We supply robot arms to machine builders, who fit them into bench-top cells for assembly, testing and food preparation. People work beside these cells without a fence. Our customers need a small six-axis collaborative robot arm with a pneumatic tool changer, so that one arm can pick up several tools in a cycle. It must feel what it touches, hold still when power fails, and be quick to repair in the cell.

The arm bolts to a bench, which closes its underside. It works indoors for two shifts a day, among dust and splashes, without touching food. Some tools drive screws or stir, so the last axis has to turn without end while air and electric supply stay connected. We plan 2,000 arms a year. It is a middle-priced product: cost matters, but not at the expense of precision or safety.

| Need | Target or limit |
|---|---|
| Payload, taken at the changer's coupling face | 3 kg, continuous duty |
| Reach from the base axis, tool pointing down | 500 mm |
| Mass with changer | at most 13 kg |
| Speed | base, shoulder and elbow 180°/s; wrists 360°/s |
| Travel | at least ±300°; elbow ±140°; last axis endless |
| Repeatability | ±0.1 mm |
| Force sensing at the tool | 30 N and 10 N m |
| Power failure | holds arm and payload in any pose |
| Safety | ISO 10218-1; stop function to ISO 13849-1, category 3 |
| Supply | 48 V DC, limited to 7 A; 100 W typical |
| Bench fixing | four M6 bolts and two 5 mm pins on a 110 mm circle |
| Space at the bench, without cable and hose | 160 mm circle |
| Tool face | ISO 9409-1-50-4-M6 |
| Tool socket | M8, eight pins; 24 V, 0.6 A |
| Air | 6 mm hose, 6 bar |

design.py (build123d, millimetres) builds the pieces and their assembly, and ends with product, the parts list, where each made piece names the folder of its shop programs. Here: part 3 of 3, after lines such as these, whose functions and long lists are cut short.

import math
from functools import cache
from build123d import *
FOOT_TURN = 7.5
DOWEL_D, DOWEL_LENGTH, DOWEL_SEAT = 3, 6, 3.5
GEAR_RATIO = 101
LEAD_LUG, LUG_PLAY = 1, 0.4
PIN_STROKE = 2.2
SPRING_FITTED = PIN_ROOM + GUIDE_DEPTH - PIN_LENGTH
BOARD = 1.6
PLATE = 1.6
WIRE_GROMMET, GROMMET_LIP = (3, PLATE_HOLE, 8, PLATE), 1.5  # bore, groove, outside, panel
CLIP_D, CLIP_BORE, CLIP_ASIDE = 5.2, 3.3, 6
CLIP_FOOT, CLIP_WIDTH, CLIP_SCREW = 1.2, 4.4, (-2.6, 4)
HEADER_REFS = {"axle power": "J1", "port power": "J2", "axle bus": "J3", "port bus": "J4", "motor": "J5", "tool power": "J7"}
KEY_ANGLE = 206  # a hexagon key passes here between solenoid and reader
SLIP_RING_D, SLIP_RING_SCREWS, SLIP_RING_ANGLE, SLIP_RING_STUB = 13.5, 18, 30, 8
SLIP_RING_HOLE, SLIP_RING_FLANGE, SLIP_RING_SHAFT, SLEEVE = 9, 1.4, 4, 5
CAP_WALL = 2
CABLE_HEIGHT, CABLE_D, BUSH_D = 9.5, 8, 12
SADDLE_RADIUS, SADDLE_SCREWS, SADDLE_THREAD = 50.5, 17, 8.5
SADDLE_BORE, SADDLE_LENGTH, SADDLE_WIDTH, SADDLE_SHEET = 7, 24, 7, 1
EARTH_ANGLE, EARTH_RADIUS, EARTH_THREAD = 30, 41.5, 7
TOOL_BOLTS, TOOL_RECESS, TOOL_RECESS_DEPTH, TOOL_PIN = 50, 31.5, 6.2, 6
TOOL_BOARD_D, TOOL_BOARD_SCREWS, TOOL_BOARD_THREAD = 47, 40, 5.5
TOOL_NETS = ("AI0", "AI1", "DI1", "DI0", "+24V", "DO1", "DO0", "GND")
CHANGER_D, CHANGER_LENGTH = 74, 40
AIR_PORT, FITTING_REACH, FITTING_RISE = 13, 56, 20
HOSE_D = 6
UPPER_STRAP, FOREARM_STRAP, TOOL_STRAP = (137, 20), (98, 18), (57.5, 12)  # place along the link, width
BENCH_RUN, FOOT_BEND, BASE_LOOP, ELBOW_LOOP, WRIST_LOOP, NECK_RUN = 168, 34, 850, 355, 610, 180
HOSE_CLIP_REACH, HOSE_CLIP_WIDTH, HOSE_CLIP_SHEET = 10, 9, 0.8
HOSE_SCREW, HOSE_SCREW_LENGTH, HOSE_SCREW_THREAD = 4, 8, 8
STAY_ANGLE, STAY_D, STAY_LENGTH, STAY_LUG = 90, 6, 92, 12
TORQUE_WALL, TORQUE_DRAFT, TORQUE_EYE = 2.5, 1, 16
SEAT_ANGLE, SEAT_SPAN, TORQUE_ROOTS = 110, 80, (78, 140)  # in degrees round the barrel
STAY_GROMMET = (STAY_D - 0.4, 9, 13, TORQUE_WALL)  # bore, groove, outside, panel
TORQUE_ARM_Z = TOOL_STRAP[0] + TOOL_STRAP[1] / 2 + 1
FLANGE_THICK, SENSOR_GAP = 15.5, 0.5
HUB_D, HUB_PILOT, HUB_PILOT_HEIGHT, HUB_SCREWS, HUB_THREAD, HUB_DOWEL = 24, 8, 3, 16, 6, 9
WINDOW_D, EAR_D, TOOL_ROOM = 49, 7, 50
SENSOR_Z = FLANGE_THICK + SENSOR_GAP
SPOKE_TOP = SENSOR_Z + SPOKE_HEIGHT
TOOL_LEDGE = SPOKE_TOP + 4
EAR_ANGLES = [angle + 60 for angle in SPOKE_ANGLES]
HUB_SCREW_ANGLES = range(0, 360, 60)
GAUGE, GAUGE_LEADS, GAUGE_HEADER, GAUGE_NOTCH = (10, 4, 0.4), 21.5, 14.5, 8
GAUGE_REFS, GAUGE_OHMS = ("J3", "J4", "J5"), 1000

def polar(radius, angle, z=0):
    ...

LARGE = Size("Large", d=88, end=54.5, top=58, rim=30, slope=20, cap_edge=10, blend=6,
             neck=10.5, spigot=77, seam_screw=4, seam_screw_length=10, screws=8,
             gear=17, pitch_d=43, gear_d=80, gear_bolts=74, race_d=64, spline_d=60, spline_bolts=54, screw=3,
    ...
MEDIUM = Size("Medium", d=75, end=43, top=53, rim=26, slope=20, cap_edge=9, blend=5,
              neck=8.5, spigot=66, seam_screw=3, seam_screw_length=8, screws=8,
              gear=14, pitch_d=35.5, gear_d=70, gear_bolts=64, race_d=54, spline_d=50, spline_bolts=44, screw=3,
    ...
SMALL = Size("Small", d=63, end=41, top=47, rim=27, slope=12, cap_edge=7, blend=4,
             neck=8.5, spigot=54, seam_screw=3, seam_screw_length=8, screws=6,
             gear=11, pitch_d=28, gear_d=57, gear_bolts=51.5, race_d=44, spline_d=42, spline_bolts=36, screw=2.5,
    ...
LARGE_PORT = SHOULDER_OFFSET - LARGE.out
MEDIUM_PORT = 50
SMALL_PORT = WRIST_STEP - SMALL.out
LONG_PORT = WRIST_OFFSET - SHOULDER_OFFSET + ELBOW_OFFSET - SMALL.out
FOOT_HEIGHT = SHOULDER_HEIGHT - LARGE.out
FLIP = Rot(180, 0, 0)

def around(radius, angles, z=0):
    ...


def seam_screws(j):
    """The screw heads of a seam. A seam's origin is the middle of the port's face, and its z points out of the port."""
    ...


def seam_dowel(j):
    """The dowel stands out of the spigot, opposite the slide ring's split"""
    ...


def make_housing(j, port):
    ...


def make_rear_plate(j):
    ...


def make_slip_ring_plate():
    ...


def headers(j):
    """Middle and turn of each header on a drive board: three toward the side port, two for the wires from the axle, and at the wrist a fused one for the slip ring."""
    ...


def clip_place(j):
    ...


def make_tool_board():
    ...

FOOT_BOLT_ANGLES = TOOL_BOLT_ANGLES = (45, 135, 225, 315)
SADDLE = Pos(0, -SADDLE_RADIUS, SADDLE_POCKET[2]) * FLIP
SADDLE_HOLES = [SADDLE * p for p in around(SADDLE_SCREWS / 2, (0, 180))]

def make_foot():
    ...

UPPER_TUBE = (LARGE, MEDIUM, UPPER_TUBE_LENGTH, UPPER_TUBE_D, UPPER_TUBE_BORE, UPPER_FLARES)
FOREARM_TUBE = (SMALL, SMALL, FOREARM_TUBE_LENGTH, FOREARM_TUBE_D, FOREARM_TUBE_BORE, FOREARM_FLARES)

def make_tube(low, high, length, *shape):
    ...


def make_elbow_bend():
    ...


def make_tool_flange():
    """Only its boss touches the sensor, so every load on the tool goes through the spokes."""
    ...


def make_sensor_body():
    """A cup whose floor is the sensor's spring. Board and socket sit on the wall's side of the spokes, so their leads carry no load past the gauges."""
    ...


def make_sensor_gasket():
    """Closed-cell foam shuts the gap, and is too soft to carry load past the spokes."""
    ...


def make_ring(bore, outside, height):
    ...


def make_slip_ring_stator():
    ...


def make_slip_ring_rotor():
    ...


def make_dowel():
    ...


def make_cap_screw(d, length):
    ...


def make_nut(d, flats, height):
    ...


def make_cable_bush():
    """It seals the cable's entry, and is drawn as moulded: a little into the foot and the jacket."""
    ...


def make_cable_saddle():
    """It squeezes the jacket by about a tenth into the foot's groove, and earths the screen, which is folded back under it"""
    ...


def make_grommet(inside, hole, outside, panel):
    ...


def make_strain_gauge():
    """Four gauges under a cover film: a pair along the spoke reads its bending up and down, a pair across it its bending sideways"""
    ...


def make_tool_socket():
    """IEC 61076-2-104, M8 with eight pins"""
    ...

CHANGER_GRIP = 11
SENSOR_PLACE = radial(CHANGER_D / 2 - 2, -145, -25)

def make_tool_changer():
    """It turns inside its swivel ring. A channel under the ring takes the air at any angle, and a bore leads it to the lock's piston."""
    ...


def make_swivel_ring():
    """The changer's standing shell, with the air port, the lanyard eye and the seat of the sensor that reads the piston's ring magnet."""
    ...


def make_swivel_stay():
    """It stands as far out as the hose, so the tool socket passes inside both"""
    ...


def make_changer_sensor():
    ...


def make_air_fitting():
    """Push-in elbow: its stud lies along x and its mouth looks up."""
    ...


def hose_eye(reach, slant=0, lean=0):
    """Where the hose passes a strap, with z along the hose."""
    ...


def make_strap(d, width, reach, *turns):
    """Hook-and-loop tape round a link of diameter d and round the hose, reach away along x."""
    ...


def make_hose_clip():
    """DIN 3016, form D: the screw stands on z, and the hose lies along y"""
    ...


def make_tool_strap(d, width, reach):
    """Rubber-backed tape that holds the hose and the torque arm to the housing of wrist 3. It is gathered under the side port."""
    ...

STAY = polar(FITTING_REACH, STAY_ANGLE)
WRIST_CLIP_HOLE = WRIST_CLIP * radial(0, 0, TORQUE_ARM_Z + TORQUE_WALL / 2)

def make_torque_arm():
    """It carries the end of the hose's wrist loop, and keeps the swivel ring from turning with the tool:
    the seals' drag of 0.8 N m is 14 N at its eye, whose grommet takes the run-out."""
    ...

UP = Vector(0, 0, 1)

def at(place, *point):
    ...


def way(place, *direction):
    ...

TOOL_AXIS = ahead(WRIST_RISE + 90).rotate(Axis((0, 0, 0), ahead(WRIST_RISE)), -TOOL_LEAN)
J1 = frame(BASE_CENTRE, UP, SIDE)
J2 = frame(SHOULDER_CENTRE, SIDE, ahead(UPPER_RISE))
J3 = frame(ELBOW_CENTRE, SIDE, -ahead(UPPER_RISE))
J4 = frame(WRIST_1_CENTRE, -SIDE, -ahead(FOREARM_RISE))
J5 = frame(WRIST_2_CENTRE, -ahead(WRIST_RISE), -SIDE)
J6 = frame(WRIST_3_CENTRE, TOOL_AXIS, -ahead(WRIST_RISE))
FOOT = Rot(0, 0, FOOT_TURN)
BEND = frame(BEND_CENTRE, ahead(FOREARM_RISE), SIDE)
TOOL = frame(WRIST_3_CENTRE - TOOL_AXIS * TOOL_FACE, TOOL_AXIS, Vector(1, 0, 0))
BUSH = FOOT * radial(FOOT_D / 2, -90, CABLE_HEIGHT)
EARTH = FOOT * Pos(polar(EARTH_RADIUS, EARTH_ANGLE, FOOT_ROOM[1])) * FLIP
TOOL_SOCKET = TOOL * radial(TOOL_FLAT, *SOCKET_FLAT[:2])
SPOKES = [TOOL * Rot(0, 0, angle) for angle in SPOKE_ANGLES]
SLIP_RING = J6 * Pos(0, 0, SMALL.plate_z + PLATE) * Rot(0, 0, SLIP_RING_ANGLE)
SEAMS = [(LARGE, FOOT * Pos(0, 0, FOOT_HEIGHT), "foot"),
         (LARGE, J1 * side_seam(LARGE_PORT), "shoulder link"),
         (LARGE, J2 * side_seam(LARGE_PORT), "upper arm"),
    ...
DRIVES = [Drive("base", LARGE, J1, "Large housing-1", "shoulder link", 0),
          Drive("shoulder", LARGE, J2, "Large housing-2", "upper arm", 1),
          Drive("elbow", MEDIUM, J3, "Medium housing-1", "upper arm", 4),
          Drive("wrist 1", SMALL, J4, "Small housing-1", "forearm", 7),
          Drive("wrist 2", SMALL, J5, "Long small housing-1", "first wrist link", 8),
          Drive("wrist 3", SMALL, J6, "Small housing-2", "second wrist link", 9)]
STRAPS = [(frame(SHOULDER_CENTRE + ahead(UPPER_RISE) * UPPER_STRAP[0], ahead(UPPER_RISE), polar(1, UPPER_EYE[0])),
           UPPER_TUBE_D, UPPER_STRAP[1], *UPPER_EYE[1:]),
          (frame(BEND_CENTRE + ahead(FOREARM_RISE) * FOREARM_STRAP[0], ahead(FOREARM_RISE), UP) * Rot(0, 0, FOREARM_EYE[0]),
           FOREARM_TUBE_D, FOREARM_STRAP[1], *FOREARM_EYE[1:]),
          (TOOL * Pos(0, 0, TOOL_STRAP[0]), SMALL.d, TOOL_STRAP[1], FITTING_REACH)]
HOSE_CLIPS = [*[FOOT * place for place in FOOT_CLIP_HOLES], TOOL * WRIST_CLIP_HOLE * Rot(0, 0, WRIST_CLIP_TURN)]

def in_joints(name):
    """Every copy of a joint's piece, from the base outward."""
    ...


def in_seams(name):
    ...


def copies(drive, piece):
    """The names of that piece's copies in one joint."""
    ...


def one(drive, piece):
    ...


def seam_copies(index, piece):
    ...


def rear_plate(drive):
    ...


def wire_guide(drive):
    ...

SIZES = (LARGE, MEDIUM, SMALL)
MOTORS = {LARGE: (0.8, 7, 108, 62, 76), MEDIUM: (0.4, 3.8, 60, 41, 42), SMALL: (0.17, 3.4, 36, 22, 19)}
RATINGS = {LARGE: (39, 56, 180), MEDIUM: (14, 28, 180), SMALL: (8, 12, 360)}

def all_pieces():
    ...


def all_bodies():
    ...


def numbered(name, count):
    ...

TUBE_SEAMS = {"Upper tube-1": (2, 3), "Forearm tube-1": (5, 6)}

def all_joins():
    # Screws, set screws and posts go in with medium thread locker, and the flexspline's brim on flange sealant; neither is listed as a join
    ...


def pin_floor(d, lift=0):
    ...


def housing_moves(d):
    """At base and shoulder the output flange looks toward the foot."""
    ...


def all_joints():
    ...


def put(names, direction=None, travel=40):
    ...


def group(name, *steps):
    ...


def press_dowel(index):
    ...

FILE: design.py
def joint_steps(d):
    """Builds one joint on the bench, without its cap. There its zero is measured from the output's dowel to the port's slot, and stored on its board.
    The brake's shim is picked by the measured gap. Then the star is held and the shaft turned both ways with a torque gauge: it has to slip
    at 0.8 to 1.2 (large), 0.4 to 0.6 (medium) or 0.14 to 0.21 N m (small), or the shim is changed. The gear's screws are tightened while the shaft turns slowly."""
    n, up, down = d.name, d.axis, -d.axis
    front, rear = zip(copies(d, "bearing inner"), copies(d, "bearing outer"))
    clips, plates, washers, posts = (copies(d, piece) for piece in ("circlip", "brake plate", "friction washer", "Short post"))
    key = way(d.place, *polar(1, KEY_ANGLE))
    gear = [one(d, p) for p in ("flexspline", "crossed roller outer", "crossed roller inner", "race seal", "circular spline", "wave generator")]
    brake = [clips[0], plates[0], one(d, "brake wave spring"), plates[1], washers[0], one(d, "brake star"), washers[1], plates[2],
             one(d, "brake shim"), clips[1], one(d, "Brake spring"), one(d, "Brake pin")]
    slip_ring = [put("@slip ring", up), put(numbered("Slip ring screw", 2), up)]
    return [
        group(f"{n} carrier", put(one(d, "carrier")), put(list(rear), down)),
        group(f"{n} shaft", put(one(d, "rotor shaft")), put(one(d, "rotor"), up, 60), put(list(front), down), put(f"@{n} carrier", up),
              put([one(d, "axle bearing inner"), one(d, "axle bearing outer")], up)),
        group(f"{n} flange", put(one(d, "output flange")), put(one(d, "axle"), up), press_dowel(d.seam)),
        group(f"{n} board", put(one(d, "drive board")), put([one(d, "Motor encoder reader"), one(d, "Output encoder reader")], up),
              put([one(d, f"{d.size.brake} {part}") for part in ("solenoid", "plunger")], up),
              put(one(d, "Wire clip"), up), put(one(d, "Clip screw"), up), put(one(d, "Clip nut"), down)),
        group(f"{n} joint", put(d.housing), put(one(d, "Carrier dowel"), up, 50), put([one(d, "stator"), one(d, "winding")], up, 80), put(one(d, "shaft seal"), down),
              put(one(d, "preload spring"), up, 80), put(f"@{n} shaft", up, 110), put(copies(d, "carrier screw"), up, 50),
              put(gear, down), put(copies(d, "gear screw"), down, 50), put(one(d, "axle seal"), down), put(one(d, "output seal"), down),
              put(f"@{n} flange", down, 110), put(copies(d, "output screw"), down),
              *[put(name, up) for name in brake], put(posts[:3], up), put(f"@{n} board", up, 50),
              put(one(d, "encoder disc"), up), put(one(d, "Disc set screw"), key, 8),
              put(one(d, "encoder ring"), up), put(one(d, "Ring set screw"), key, 8), put(copies(d, "Long post"), up),
              put(rear_plate(d), up), put(posts[3:], up), *(slip_ring if d is DRIVES[-1] else [put(wire_guide(d), up)]))]


def close_seam(index, name, brings_port=False):
    """Slides name into its seam, and drives the seam's screws."""
    j, seam, _ = SEAMS[index]
    return [put(name, way(seam, 0, 0, -1 if brings_port else 1)),
            *[put(copy, way(seam * place, 0, 0, 1), 15) for copy, place in zip(seam_copies(index, "seam screw"), seam_screws(j))]]


def fit_hose_clip(index):
    """The screw is tightened once the hose is threaded through."""
    return [put(f"{name}-{index + 1}", way(HOSE_CLIPS[index], 0, 0, 1)) for name in ("Hose clip", "Hose clip screw")]


def all_steps():
    steps = [group("slip ring", put(["Slip ring stator-1", "Slip ring rotor-1"]), put("Slip ring sleeve-1", -TOOL_AXIS))]
    steps += [step for d in DRIVES for step in joint_steps(d)]
    steps += [group(tube[:-2].lower(), put(tube), *map(press_dowel, seams)) for tube, seams in TUBE_SEAMS.items()]
    # The finished tool end is calibrated with weights, and its matrix is stored on its board
    steps += [group("sensor", put("Sensor body-1"), put(numbered("Strain gauge", 3), TOOL_AXIS), put("Sensor gasket-1", -TOOL_AXIS)),
              group("tool", put("Tool flange-1"), put("Hub dowel-1", TOOL_AXIS), put("@sensor", TOOL_AXIS), put(numbered("Hub screw", 6), TOOL_AXIS),
                    put("Tool board-1", TOOL_AXIS), put(numbered("Tool board screw", 3), TOOL_AXIS),
                    put("Tool socket-1", way(TOOL_SOCKET, 0, 0, 1))),
              put("Foot-1"), put("Cable bush-1", way(BUSH, 0, 0, 1)), put("Earth screw-1", -UP),
              *close_seam(0, "@base joint"), put("Cable saddle-1", -UP), put(numbered("Saddle screw", 2), -UP),
              *close_seam(1, "@shoulder joint"), *close_seam(2, "@upper tube"),
              *close_seam(3, "@elbow joint", True), *close_seam(4, "Elbow bend-1", True), *close_seam(5, "@forearm tube"),
              *close_seam(6, "@wrist 1 joint", True), *close_seam(7, "@wrist 2 joint", True),
              *close_seam(8, "@wrist 3 joint", True), *close_seam(9, "@tool", True)]
    for d in DRIVES:
        steps += [put(one(d, "cap gasket"), d.axis, 50), put(one(d, "cap"), d.axis, 50), put(copies(d, "Cap screw"), d.axis)]
    for index in range(len(SEAMS)):
        steps += [{"put": seam_copies(index, piece), "in_place": "opened"} for piece in ("slide ring", "band")]
    return steps + [*fit_hose_clip(0), *fit_hose_clip(1),
                    group("torque arm", put("Torque arm-1"), put("Stay grommet-1", TOOL_AXIS), put("Hose clip nut-1", TOOL_AXIS), *fit_hose_clip(2)),
                    put("@torque arm", way(TOOL, *polar(1, SEAT_ANGLE))),
                    *[{"put": [f"{name} strap-1"], "in_place": "wound"} for name in ("Tool", "Forearm", "Upper")],
                    put(["Tool changer-1", "Changer sensor-1", "Swivel ring-1", "Swivel stay-1"], -TOOL_AXIS, 90),
                    put(numbered("Changer screw", 4), -TOOL_AXIS, 60), put("Air fitting-1", way(TOOL, 1, 0, 0))]



PAIRS = {"power": (("+48V", "red"), ("GND", "black")), "bus": (("BUS_A", "white"), ("BUS_B", "black"))}
FUSED, TOOL_FUSED = "+48V_WRIST", "+48V_TOOL"
POWER_WIRE, BUS_WIRE, BUS_AMPS = "AWG20 PTFE flex", "AWG26 silicone", 0.05
# The power pair through each joint's axle: wire, and amps without end. The short span through wrist 2 is finer, to bear a whole turn
AXLE_WIRES = dict(zip(DRIVES, [(POWER_WIRE, amps) for amps in (3, 2.5, 1.5, 1.2)] + [("AWG22 PTFE flex", 0.8), ("AWG26 silicone", 0.4)]))
MOTOR_WIRES = {LARGE: "AWG20 PTFE", MEDIUM: "AWG22 PTFE", SMALL: "AWG24 PTFE"}
# Free lengths: motor leads; power and bus from their plugs to a grommet and to a clip; through each axle; along the upper arm
LEAD_LENGTHS = {LARGE: 67, MEDIUM: 67, SMALL: 63}
GROMMET_LENGTHS = {LARGE: (43, 50), MEDIUM: (34, 38), SMALL: (33, 35)}
CLIP_LENGTHS = {LARGE: (36, 37), MEDIUM: (36, 37), SMALL: (30, 32)}
AXLE_LENGTHS = {"base": 205, "shoulder": 160, "elbow": 320, "wrist 1": 140, "wrist 2": 115}
UPPER_ARM_WIRES = 195


def plug(d, header):
    return {"board": one(d, "drive board"), "ref": HEADER_REFS[header], "out": d.axis, "keyed": "a marker sleeve names its header"}


def pair(d, kind, start, end, first=(1, 1)):
    wire, amps = AXLE_WIRES[d] if kind == "power" else (BUS_WIRE, BUS_AMPS)
    return [[net, f"{start}.{first[0] + k}", f"{end}.{first[1] + k}", f"{wire} {colour}", amps] for k, (net, colour) in enumerate(PAIRS[kind])]


def twisted(*via):
    return {"via": list(via), "cover": "twisted"}


def to_port(d, header):
    """From a header over the board's flat edge into the side port."""
    j, y = d.size, headers(d.size)[header][0].Y
    return [at(d.place, j.socket_r + 4, y, j.plate_z + 7), at(d.place, j.r - 6, 0.8 * y, j.board_top + 5), at(d.place, j.r + 1, 0.7 * y, j.carrier_top + 3)]


def motor_harness(d):
    j = d.size
    lead = at(d.place, j.stator_d / 2 + LEAD_LUG, 0, j.stack_top + j.winding / 2 + 0.3)
    return {"name": f"{d.name} motor leads".capitalize(), "after": one(d, "winding"),
            "ends": {"winding": {"on": one(d, "winding"), "by": "lead", "at": lead, "out": way(d.place, 1, 0, 0), "row": way(d.place, 0, 1, 0), "pitch": 1.6},
                     "board": {**plug(d, "motor"), "after": f"@{d.name} board", "fitted_in_place": True}},
            "runs": [["board", LEAD_LENGTHS[j], *to_port(d, "motor"), at(d.place, j.r - 2, -1, j.seat_z - 3), "winding"]],
            "wires": [[phase, f"board.{k}", f"winding.{k}", f"{MOTOR_WIRES[j]} {colour}", round(MOTORS[j][1] * 0.7, 1)]
                      for k, (phase, colour) in enumerate(zip("UVW", ("blue", "green", "yellow")), 1)]}


def new_harness(name, after):
    return {"name": f"{name} harness".capitalize(), "after": after, "ends": {}, "holds": {}, "runs": [], "wires": []}


def add_axle_end(harness, d):
    """Two plugs under a joint's cap, and the grommet over its axle."""
    j = d.size
    # Thin bundles are built up with shrink sleeve where grommet and clip grip them
    harness["holds"]["grommet"] = {"by": wire_guide(d), "at": at(d.place, 0, 0, j.plate_z + PLATE / 2), "along": d.axis}
    for kind, length in zip(PAIRS, GROMMET_LENGTHS[j]):
        harness["ends"][kind] = {**plug(d, f"axle {kind}"), "fitted_in_place": True}
        over = headers(j)[f"axle {kind}"][0] / 2 + UP * (j.top - CAP_WALL - 3)
        harness["runs"].append(twisted(kind, length, at(d.place, *over), "grommet"))


def add_port_end(harness, d, after):
    """Two plugs beside a joint's side port, and the clip at the board's edge, which is closed once the plugs have passed."""
    j = d.size
    harness["holds"][f"{d.name} clip"] = {"by": one(d, "Wire clip"), "along": d.axis, "after": after,
                                          "at": at(d.place * clip_place(j), CLIP_D / 2, 0, (CLIP_FOOT - BOARD) / 2)}
    for kind, length in zip(PAIRS, CLIP_LENGTHS[j]):
        harness["ends"][f"{d.name} {kind}"] = {**plug(d, f"port {kind}"), "after": after}
        harness["runs"].append(twisted(f"{d.name} {kind}", length, to_port(d, f"port {kind}")[0], f"{d.name} clip"))


def under_clip(d):
    return at(d.place, d.size.r + 2, CLIP_ASIDE, d.size.carrier_top)


def joint_harness(d, other, *between):
    """Through the axle of one joint to the side port of its neighbour. It is threaded, given its inner plugs and tested with the joint, on the bench."""
    harness = new_harness(d.name, wire_guide(d))
    add_axle_end(harness, d)
    add_port_end(harness, other, f"@{max(d, other, key=DRIVES.index).name} joint")
    harness["runs"].append(twisted("grommet", AXLE_LENGTHS[d.name], at(d.place, 0, 0, -d.size.out - 4), *between, under_clip(other), f"{other.name} clip"))
    harness["wires"] = [wire for kind in PAIRS for wire in pair(d, kind, kind, f"{other.name} {kind}")]
    if d.size is MEDIUM:
        harness["wires"][0][0] = f"{FUSED}>+48V"
    return harness


def base_harness():
    d, inward = DRIVES[0], way(BUSH, 0, 0, -1)
    harness = new_harness(d.name, "@base joint")
    add_axle_end(harness, d)
    harness["holds"]["bush"] = {"by": "Cable bush-1", "at": at(BUSH, 0, 0, -1.5), "along": inward}
    harness["holds"]["saddle"] = {"by": "Cable saddle-1", "at": at(FOOT, 0, -SADDLE_RADIUS, CABLE_HEIGHT), "along": inward, "after": "Saddle screw-2"}
    harness["ends"].update({
        "cabinet": {"by": "open", "at": (44, -150, CABLE_D / 2 + 0.5), "out": polar(1, 125)},  # it goes on for 6 m to a plug
        "strip": {"by": "strip", "at": at(BUSH, 0, 0, -40), "along": inward},
        "earth": {"on": "Foot-1", "by": "ring M3", "at": EARTH.position, "out": -polar(1, EARTH_ANGLE + FOOT_TURN + 35), "row": -UP}})
    # The earth core has the most slack, so it would be the last to part
    harness["runs"] += [["cabinet", 98, "bush", 11.8, "saddle", 26.5, "strip"], ["strip", 85, "earth"],
                        twisted("grommet", AXLE_LENGTHS[d.name], UP * FOOT_HEIGHT, (0, -3, 35), "strip")]
    for k, kind in enumerate(PAIRS):
        harness["wires"] += pair(d, kind, kind, "strip", (1, 1 + 2 * k))
    harness["wires"].append(["PE", "strip.5", "earth.1", "0.75 mm2 green-yellow"])
    cores = [("+48V", "red", AXLE_WIRES[d][1]), ("GND", "black", AXLE_WIRES[d][1]), ("BUS_A", "white 0.14 mm2", BUS_AMPS),
             ("BUS_B", "grey 0.14 mm2", BUS_AMPS), ("PE", "green-yellow", 0)]
    harness["cables"] = [{"kind": "5x0.75 screened robot cable", "d": CABLE_D, "from": "cabinet", "to": "strip",
                          "cores": [[net, str(k), str(k), colour, amps] for k, (net, colour, amps) in enumerate(cores, 1)]}]
    return harness


def upper_arm_harness(shoulder, elbow):
    harness = new_harness("upper arm", "@elbow joint")
    for d in (shoulder, elbow):
        add_port_end(harness, d, harness["after"])
    harness["runs"].append(twisted("shoulder clip", UPPER_ARM_WIRES, under_clip(shoulder), under_clip(elbow), "elbow clip"))
    harness["wires"] = [wire for kind in PAIRS for wire in pair(shoulder, kind, f"shoulder {kind}", f"elbow {kind}")]
    return harness


def tool_harnesses():
    d, j = DRIVES[-1], SMALL
    sockets = {"power": "tool power", "bus": "axle bus"}
    ways = {kind: headers(j)[name][0].normalized() for kind, name in sockets.items()}
    leads = [wire for kind in PAIRS for wire in pair(d, kind, f"{kind} leads", kind)]
    leads[0][0] = f"+48V>{TOOL_FUSED}"
    stator = {f"{kind} leads": {"on": "Slip ring stator-1", "by": "lead", "at": at(J6, *(out * SLIP_RING_D / 2 + UP * (j.plate_z + 7))),
                                "out": way(J6, *out), "row": way(J6, *out.cross(UP)), "pitch": 1.2} for kind, out in ways.items()}
    slack = [at(TOOL, *polar(r, angle, z)) for r, angle, z in ((3, 60, 45), (12, 10, 43), (14, -60, 42), (12, -130, 42))]
    return [{"name": "Slip ring stator leads", "after": "Slip ring screw-2", "ends": {**stator, **{kind: plug(d, name) for kind, name in sockets.items()}},
             "runs": [["power leads", 26, "power"], ["bus leads", 18, "bus"]], "wires": leads},
            {"name": "Slip ring rotor leads", "after": "@wrist 3 joint",
             "ends": {"rotor": {"on": "Slip ring rotor-1", "by": "lead", "at": at(SLIP_RING, 0, 0, -SLIP_RING_STUB), "out": -TOOL_AXIS,
                                "pins": {str(k + 1): at(SLIP_RING, *polar(0.9, 90 * k, -SLIP_RING_STUB)) for k in range(4)}},
                      "board": {"board": "Tool board-1", "ref": "J1", "out": TOOL_AXIS, "fitted_in_place": True}},
             "runs": [twisted("rotor", 140, at(J6, 0, 0, -j.out), *slack, "board")],
             "wires": pair(d, "power", "rotor", "board") + pair(d, "bus", "rotor", "board", (3, 3))},
            {"name": "Tool socket leads", "after": "Tool socket-1",
             "ends": {"socket": {"on": "Tool socket-1", "by": "lead", "at": at(TOOL_SOCKET, 0, 0, -6), "out": way(TOOL_SOCKET, 0, 0, -1),
                                 "pins": {str(k + 1): at(TOOL_SOCKET, *polar(1.8, 45 * k, -6)) for k in range(8)}},
                      "board": {"board": "Tool board-1", "ref": "J2", "out": TOOL_AXIS, "fitted_in_place": True}},
             "runs": [["socket", 25, at(TOOL, 0, 12, 39), "board"]],
             "wires": [[net, f"socket.{k}", f"board.{k}", f"AWG28 PTFE {colour}", 0.6 if net in ("+24V", "GND", "DO0", "DO1") else 0.1] for k, (net, colour)
                       in enumerate(zip(TOOL_NETS, ("white", "brown", "green", "yellow", "grey", "pink", "blue", "red")), 1)]}]


def gauge_nets(k):
    return "+3V3", f"LIFT{k}", f"SIDE{k}", "GND"


def gauge_harnesses():
    """From each spoke up through its notch in the tool board."""
    return [{"name": f"Strain gauge {k} leads", "after": f"Strain gauge-{k}",
             "ends": {"gauge": {"on": f"Strain gauge-{k}", "by": "lead", "at": at(spoke, GAUGE_LEADS, 0, SPOKE_TOP + GAUGE[2]), "out": TOOL_AXIS,
                                "row": way(spoke, 0, 1, 0), "pitch": 0.8},
                      "board": {"board": "Tool board-1", "ref": ref, "out": TOOL_AXIS, "after": "Tool board screw-3", "keyed": "its leads reach only its own header"}},
             "runs": [["gauge", 25, at(spoke, GAUGE_LEADS, 0, TOOL_LEDGE + 6), "board"]],
             "wires": [[net, f"gauge.{pin}", f"board.{pin}", f"AWG32 PTFE {colour}", 0.004]
                       for pin, (net, colour) in enumerate(zip(gauge_nets(k), ("red", "green", "white", "black")), 1)]}
            for k, (spoke, ref) in enumerate(zip(SPOKES, GAUGE_REFS), 1)]


def air_hose():
    """From the user's valve round the foot, then in one loop over base and shoulder, one over the elbow and one over wrists 1 and 2.
    From the torque arm it passes under the neck of wrist 3 and down to the swivel ring, all on one link."""
    eyes = {name: place * hose_eye(*eye) for name, (place, _, _, *eye) in zip(("upper", "forearm", "tool"), STRAPS)}
    holds = {name: {"by": f"{name.capitalize()} strap-1", "at": eye.position, "along": way(eye, 0, 0, 1)} for name, eye in eyes.items()}
    for name, clip, place in zip(("bench", "foot", "wrist"), numbered("Hose clip", 3), HOSE_CLIPS):
        holds[name] = {"by": clip, "at": at(place, HOSE_CLIP_REACH, 0, HOSE_D / 2 + HOSE_CLIP_SHEET), "along": way(place, 0, 1, 0)}
    low, mouth = holds["bench"]["at"].Z, FITTING_RISE - AIR_PORT
    bench = [(-50, -70, low), (-70, -25, low)]
    base = [(-45, 80, 65), (-50, 155, 85), (-45, 250, 55), (20, 320, 10), (110, 290, 15), (135, 210, 65), (80, 155, 145), (20, 120, 220)]
    elbow = [(-20, 95, 320), (-15, 140, 350), (-40, 185, 385), (-45, 150, 430), (5, 115, 420)]
    wrist = [(140, 145, 490), (215, 225, 510), (250, 335, 495), (200, 420, 430), (135, 370, 390)]
    neck = [at(TOOL, *polar(*p)) for p in ((38, 205, 56), (37, 245, 60), (38, 300, 80), (50, 345, 85))]
    return {"name": "Air line", "after": "Air fitting-1", "holds": holds,
            "ends": {"valve": {"by": "open", "at": (-8, -124, low), "out": polar(1, 120)},
                     "changer": {"on": "Air fitting-1", "by": "fitting", "at": at(TOOL, FITTING_REACH, 0, mouth), "out": TOOL_AXIS}},
            "runs": [["valve", BENCH_RUN, *bench, "bench", FOOT_BEND, "foot", BASE_LOOP, *base, "upper", ELBOW_LOOP, *elbow,
                      "forearm", WRIST_LOOP, *wrist, "wrist", NECK_RUN, *neck, "tool", TOOL_STRAP[0] - mouth, "changer"]],
            "cables": [{"kind": "grey PU hose 6x4", "d": HOSE_D, "from": "valve", "to": "changer"}]}


def all_harnesses():
    base, shoulder, elbow, wrist_1, wrist_2, wrist_3 = DRIVES
    forearm = [at(BEND, 12, 0, 14), at(BEND, 0, 0, 60), at(BEND, 0, 0, 150)]
    bow = at(J6, SMALL.r + 3, CLIP_ASIDE / 2, 0)
    return [*map(motor_harness, DRIVES), base_harness(), joint_harness(shoulder, base), upper_arm_harness(shoulder, elbow),
            joint_harness(elbow, wrist_1, *forearm), joint_harness(wrist_1, wrist_2), joint_harness(wrist_2, wrist_3, bow),
            *tool_harnesses(), *gauge_harnesses(), air_hose()]


def reach_to(base, shoulder, elbow, turn=0, seconds=1.0):
    """A move that keeps the tool pointing down."""
    return {"move": {"base": base, "shoulder": shoulder, "elbow": elbow, "wrist 1": shoulder + elbow, "wrist 2": 0, "wrist 3": turn}, "seconds": seconds}


if __name__ == "__main__":
    large_housing, small_housing = make_housing(LARGE, LARGE_PORT), make_housing(SMALL, SMALL_PORT)
    rear_plates = {j: Pos(0, 0, j.plate_z) * make_rear_plate(j) for j in SIZES}
    changer_screw, saddle_screw, grommet, dowel = make_cap_screw(6, 20), make_cap_screw(3, 8), make_grommet(*WIRE_GROMMET), make_dowel()
    slip_ring_screw, tool_board_screw = make_cap_screw(1.6, 3), make_cap_screw(2.5, 6)
    hub_screw, strain_gauge = make_cap_screw(3, 10), make_strain_gauge()
    hose_clip, hose_screw = make_hose_clip(), make_cap_screw(HOSE_SCREW, HOSE_SCREW_LENGTH)
    assembly = Compound(children=[
        FOOT * make_foot(),  # Foot-1
        *[place * large_housing for place in (J1, J2)],  # Large housing
        SEAMS[2][1] * make_tube(*UPPER_TUBE),  # Upper tube-1
        J3 * make_housing(MEDIUM, MEDIUM_PORT),  # Medium housing-1
        BEND * make_elbow_bend(),  # Elbow bend-1
        SEAMS[5][1] * make_tube(*FOREARM_TUBE),  # Forearm tube-1
        *[place * small_housing for place in (J4, J6)],  # Small housing
        J5 * make_housing(SMALL, LONG_PORT),  # Long small housing-1
        TOOL * make_sensor_body(),  # Sensor body-1
        TOOL * make_tool_flange(),  # Tool flange-1
        TOOL * Pos(0, 0, FLANGE_THICK) * make_sensor_gasket(),  # Sensor gasket-1
        TOOL * Pos(0, HUB_DOWEL, SENSOR_Z - DOWEL_SEAT) * dowel,  # Hub dowel-1
        *[TOOL * p * hub_screw for p in around(HUB_SCREWS / 2, HUB_SCREW_ANGLES, SPOKE_TOP)],  # Hub screw
        *[spoke * Pos((HUB_D + WINDOW_D) / 4, 0, SPOKE_TOP) * strain_gauge for spoke in SPOKES],  # Strain gauge
        *[place * rear_plates[LARGE] for place in (J1, J2)],  # Large rear plate
        J3 * rear_plates[MEDIUM],  # Medium rear plate-1
        *[place * rear_plates[SMALL] for place in (J4, J5)],  # Small rear plate

        J6 * Pos(0, 0, SMALL.plate_z) * make_slip_ring_plate(),  # Slip ring plate-1
        *in_joints("Large cap"),  # Large cap
        *in_joints("Large cap gasket"),  # Large cap gasket
        *in_joints("Large carrier"),  # Large carrier
        *in_joints("Large drive board"),  # Large drive board
        *in_joints("Large stator"),  # Large stator
        *in_joints("Large winding"),  # Large winding
        *in_joints("Large flexspline"),  # Large flexspline
        *in_joints("Large crossed roller outer"),  # Large crossed roller outer
        *in_joints("Large bearing outer"),  # Large bearing outer
        *in_joints("Large preload spring"),  # Large preload spring
        *in_joints("Large shaft seal"),  # Large shaft seal
        *in_joints("Large gear screw"),  # Large gear screw
        *in_joints("Large carrier screw"),  # Large carrier screw
        *in_joints("Large output seal"),  # Large output seal
        *in_joints("Large output flange"),  # Large output flange
        *in_joints("Large axle"),  # Large axle
        *in_joints("Large axle bearing inner"),  # Large axle bearing inner
        *in_joints("Large axle bearing outer"),  # Large axle bearing outer
        *in_joints("Large race seal"),  # Large race seal
        *in_joints("Large circular spline"),  # Large circular spline
        *in_joints("Large crossed roller inner"),  # Large crossed roller inner
        *in_joints("Large output screw"),  # Large output screw
        *in_joints("Large encoder ring"),  # Large encoder ring
        *in_joints("Large rotor shaft"),  # Large rotor shaft
        *in_joints("Large rotor"),  # Large rotor
        *in_joints("Large wave generator"),  # Large wave generator
        *in_joints("Large bearing inner"),  # Large bearing inner
        *in_joints("Large axle seal"),  # Large axle seal
        *in_joints("Large circlip"),  # Large circlip
        *in_joints("Large friction washer"),  # Large friction washer
        *in_joints("Large brake star"),  # Large brake star
        *in_joints("Large brake wave spring"),  # Large brake wave spring
        *in_joints("Large brake plate"),  # Large brake plate
        *in_joints("Large brake shim"),  # Large brake shim
        *in_joints("Large encoder disc"),  # Large encoder disc
        *in_seams("Large seam screw"),  # Large seam screw
        *in_seams("Large slide ring"),  # Large slide ring
        *in_seams("Large band"),  # Large band
        *in_joints("Medium cap"),  # Medium cap
        *in_joints("Medium cap gasket"),  # Medium cap gasket
        *in_joints("Medium carrier"),  # Medium carrier
        *in_joints("Medium drive board"),  # Medium drive board
        *in_joints("Medium stator"),  # Medium stator
        *in_joints("Medium winding"),  # Medium winding
        *in_joints("Medium flexspline"),  # Medium flexspline
        *in_joints("Medium crossed roller outer"),  # Medium crossed roller outer
        *in_joints("Medium bearing outer"),  # Medium bearing outer
        *in_joints("Medium preload spring"),  # Medium preload spring
        *in_joints("Medium shaft seal"),  # Medium shaft seal
        *in_joints("Medium gear screw"),  # Medium gear screw
        *in_joints("Medium carrier screw"),  # Medium carrier screw
        *in_joints("Medium output seal"),  # Medium output seal
        *in_joints("Medium output flange"),  # Medium output flange
        *in_joints("Medium axle"),  # Medium axle
        *in_joints("Medium axle bearing inner"),  # Medium axle bearing inner
        *in_joints("Medium axle bearing outer"),  # Medium axle bearing outer
        *in_joints("Medium race seal"),  # Medium race seal
        *in_joints("Medium circular spline"),  # Medium circular spline
        *in_joints("Medium crossed roller inner"),  # Medium crossed roller inner
        *in_joints("Medium output screw"),  # Medium output screw
        *in_joints("Medium encoder ring"),  # Medium encoder ring
        *in_joints("Medium rotor shaft"),  # Medium rotor shaft
        *in_joints("Medium rotor"),  # Medium rotor
        *in_joints("Medium wave generator"),  # Medium wave generator
        *in_joints("Medium bearing inner"),  # Medium bearing inner
        *in_joints("Medium axle seal"),  # Medium axle seal
        *in_joints("Medium circlip"),  # Medium circlip
        *in_joints("Medium friction washer"),  # Medium friction washer
        *in_joints("Medium brake star"),  # Medium brake star
        *in_joints("Medium brake wave spring"),  # Medium brake wave spring
        *in_joints("Medium brake plate"),  # Medium brake plate
        *in_joints("Medium brake shim"),  # Medium brake shim
        *in_joints("Medium encoder disc"),  # Medium encoder disc
        *in_seams("Medium seam screw"),  # Medium seam screw
        *in_seams("Medium slide ring"),  # Medium slide ring
        *in_seams("Medium band"),  # Medium band
        *in_joints("Small cap"),  # Small cap
        *in_joints("Small cap gasket"),  # Small cap gasket
        *in_joints("Small carrier"),  # Small carrier
        *in_joints("Small drive board"),  # Small drive board
        *in_joints("Small stator"),  # Small stator
        *in_joints("Small winding"),  # Small winding
        *in_joints("Small flexspline"),  # Small flexspline
        *in_joints("Small crossed roller outer"),  # Small crossed roller outer
        *in_joints("Small bearing outer"),  # Small bearing outer
        *in_joints("Small preload spring"),  # Small preload spring
        *in_joints("Small shaft seal"),  # Small shaft seal
        *in_joints("Small gear screw"),  # Small gear screw
        *in_joints("Small carrier screw"),  # Small carrier screw
        *in_joints("Small output seal"),  # Small output seal
        *in_joints("Small output flange"),  # Small output flange
        *in_joints("Small axle"),  # Small axle
        *in_joints("Small axle bearing inner"),  # Small axle bearing inner
        *in_joints("Small axle bearing outer"),  # Small axle bearing outer
        *in_joints("Small race seal"),  # Small race seal
        *in_joints("Small circular spline"),  # Small circular spline
        *in_joints("Small crossed roller inner"),  # Small crossed roller inner
        *in_joints("Small output screw"),  # Small output screw
        *in_joints("Small encoder ring"),  # Small encoder ring
        *in_joints("Small rotor shaft"),  # Small rotor shaft
        *in_joints("Small rotor"),  # Small rotor
        *in_joints("Small wave generator"),  # Small wave generator
        *in_joints("Small bearing inner"),  # Small bearing inner
        *in_joints("Small axle seal"),  # Small axle seal
        *in_joints("Small circlip"),  # Small circlip
        *in_joints("Small friction washer"),  # Small friction washer
        *in_joints("Small brake star"),  # Small brake star
        *in_joints("Small brake wave spring"),  # Small brake wave spring
        *in_joints("Small brake plate"),  # Small brake plate
        *in_joints("Small brake shim"),  # Small brake shim
        *in_joints("Small encoder disc"),  # Small encoder disc
        *in_seams("Small seam screw"),  # Small seam screw
        *in_seams("Small slide ring"),  # Small slide ring
        *in_seams("Small band"),  # Small band
        *in_joints("Short post"),  # Short post
        *in_joints("Long post"),  # Long post
        *in_joints("Disc set screw"),  # Disc set screw
        *in_joints("Ring set screw"),  # Ring set screw
        *in_joints("Cap screw"),  # Cap screw
        *in_joints("Wire clip"),  # Wire clip
        *in_joints("Clip screw"),  # Clip screw
        *in_joints("Clip nut"),  # Clip nut
        *in_joints("Carrier dowel"),  # Carrier dowel
        *[seam * seam_dowel(j) * dowel for j, seam, _ in SEAMS],  # Seam dowel
        *in_joints("Brake solenoid"),  # Brake solenoid
        *in_joints("Motor encoder reader"),  # Motor encoder reader
        *in_joints("Output encoder reader"),  # Output encoder reader
        *in_joints("Brake pin"),  # Brake pin
        *in_joints("Brake plunger"),  # Brake plunger
        *in_joints("Wrist brake solenoid"),  # Wrist brake solenoid
        *in_joints("Wrist brake plunger"),  # Wrist brake plunger
        *in_joints("Brake spring"),  # Brake spring
        *[d.place * Pos(0, 0, d.size.plate_z) * grommet for d in DRIVES[:-1]],  # Wire grommet
        SLIP_RING * make_slip_ring_stator(),  # Slip ring stator-1
        SLIP_RING * make_slip_ring_rotor(),  # Slip ring rotor-1
        SLIP_RING * Pos(0, 0, -SLIP_RING_STUB) * make_ring(SLIP_RING_SHAFT, SMALL.axle_bore + 0.4, SLEEVE),  # Slip ring sleeve-1
        *[SLIP_RING * p * slip_ring_screw for p in around(SLIP_RING_SCREWS / 2, (0, 180), SLIP_RING_FLANGE)],  # Slip ring screw
        TOOL * Pos(0, 0, TOOL_LEDGE) * make_tool_board(),  # Tool board-1
        *[TOOL * p * tool_board_screw for p in around(TOOL_BOARD_SCREWS / 2, EAR_ANGLES, TOOL_LEDGE + BOARD)],  # Tool board screw
        TOOL_SOCKET * make_tool_socket(),  # Tool socket-1
        BUSH * make_cable_bush(),  # Cable bush-1
        FOOT * SADDLE * make_cable_saddle(),  # Cable saddle-1
        *[FOOT * p * Pos(0, 0, SADDLE_SHEET) * saddle_screw for p in SADDLE_HOLES],  # Saddle screw
        EARTH * Pos(0, 0, 0.8) * make_cap_screw(3, 6),  # Earth screw-1
        TOOL * make_tool_changer(),  # Tool changer-1
        TOOL * make_swivel_ring(),  # Swivel ring-1
        TOOL * Pos(STAY - (0, 0, AIR_PORT + STAY_LUG / 2)) * make_swivel_stay(),  # Swivel stay-1
        TOOL * make_torque_arm(),  # Torque arm-1
        TOOL * Pos(STAY + (0, 0, TORQUE_ARM_Z)) * make_grommet(*STAY_GROMMET),  # Stay grommet-1
        TOOL * SENSOR_PLACE * make_changer_sensor(),  # Changer sensor-1
        *[TOOL * p * FLIP * changer_screw for p in around(TOOL_BOLTS / 2, TOOL_BOLT_ANGLES, -CHANGER_GRIP)],  # Changer screw
        TOOL * Pos(CHANGER_D / 2, 0, -AIR_PORT) * make_air_fitting(),  # Air fitting-1
        STRAPS[0][0] * make_strap(*STRAPS[0][1:]),  # Upper strap-1
        STRAPS[1][0] * make_strap(*STRAPS[1][1:]),  # Forearm strap-1
        STRAPS[2][0] * make_tool_strap(*STRAPS[2][1:]),  # Tool strap-1
        *[place * hose_clip for place in HOSE_CLIPS],  # Hose clip
        *[place * Pos(0, 0, 2 * HOSE_CLIP_SHEET) * hose_screw for place in HOSE_CLIPS],  # Hose clip screw
        TOOL * WRIST_CLIP_HOLE * Pos(0, 0, -TORQUE_WALL) * FLIP * make_nut(HOSE_SCREW, 7, 3.2),  # Hose clip nut-1
    ])

    product = {
        "name": "Six-axis collaborative robot arm, 3 kg",
        "yearly": 2000,
        "pieces": all_pieces(),
        "bodies": all_bodies(),
        "joins": all_joins(),
        "joints": all_joints(),
        "couples": [{"follows": f"{d.name} motor", "drive": d.name, "ratio": -GEAR_RATIO if housing_moves(d) else GEAR_RATIO,
                     "between": [one(d, "wave generator"), one(d, "circular spline")], "unit": True} for d in DRIVES],
        "followers": [{"joint": f"{d.name} brake", "between": [one(d, "Brake pin"), one(d, f"{d.size.brake} plunger")], "toward": 1} for d in DRIVES],
        "stops": [{"joint": f"{d.name} solenoid", "at": end, "between": [one(d, f"{d.size.brake} {part}") for part in ("plunger", "solenoid")]}
                  for d in DRIVES for end in (0, PIN_STROKE)],
        "springs": [{"copy": one(d, "Brake spring"), "from": [d.link, pin_floor(d)], "to": [f"{d.name} brake pin", pin_floor(d, SPRING_FITTED)]} for d in DRIVES],
        "drives": [{"joint": d.name, "by": [one(d, "stator"), one(d, "rotor")], **dict(zip(("rated", "peak", "speed"), RATINGS[d.size])), "brake": True}
                   for d in DRIVES],
        "tools": [{"on": "Tool flange-1", "at": TOOL.position, "payload_kg": 3}],
        # 48 V from the cabinet, 2 A as a rule and limited there to 7 A, goes with the RS-485 bus from board to board, on fine-stranded AWG20 wires (6.7 A without end);
        # through wrist 2 they are AWG22 in PTFE (6.6 A). A TVS array guards the bus at each of its headers.
        # A latching 5.4 A breaker on the elbow's board feeds the wrists by a three-way plug (4.8 A with all three at their rating; plugs 6 A),
        # and a slow 0.5 A fuse the 2 A slip ring, behind which the tool board reads the force sensor and makes 24 V 0.6 A for the tool socket.
        # Each drive board makes 12 V 0.6 A for its gate drivers, 3.3 V 0.15 A for its controller and both encoder readers, and another 3.3 V for its monitor.
        # Controller and monitor each watch place, speed and torque, and each report to the cabinet; either alone can open the bridges and let the brake fall in.
        # The three half bridges feed the motor through J5; brake solenoid (Q7: 1 A for 30 ms, then 0.16 A by PWM), readers and thermistor are soldered on.
        # The brake's coil is guarded by a pulse limit, by the monitor, which reads its current and can open its return, and by a slow 250 mA fuse.
        # The stop button slows the arm and cuts the 48 V; the cabinet's absorber stays on the arm's side of the cut and takes the braking energy.
        # Contact force is measured by the six-axis sensor behind the tool flange, and held against the motor currents
        "harnesses": all_harnesses(),
        "order": all_steps(),
        "show": [reach_to(-25, 38, 22, 30), reach_to(-25, 0, 0, 30, 0.8), reach_to(110, -15, 5, -45, 1.4),
                 {"move": {"wrist 1": -70, "wrist 2": 90, "wrist 3": 150}, "seconds": 1.0},
                 reach_to(125, 42, -5, -45, 1.2), reach_to(0, 0, 0, 0, 1.4)],
        "stands": False,
        "mounted": ["Foot-1"],  # by the user's four M6 bolts; the bench closes the foot's open underside
        # 11 kg for the arm, and an estimate for the changer with its fitting
        "spec": {"grams": 11000 + 450, "volts": 48, "watts": 100, "mates": [["Foot-1", "PCD 110"], ["Tool flange-1", "PCD 50"]]},
    }
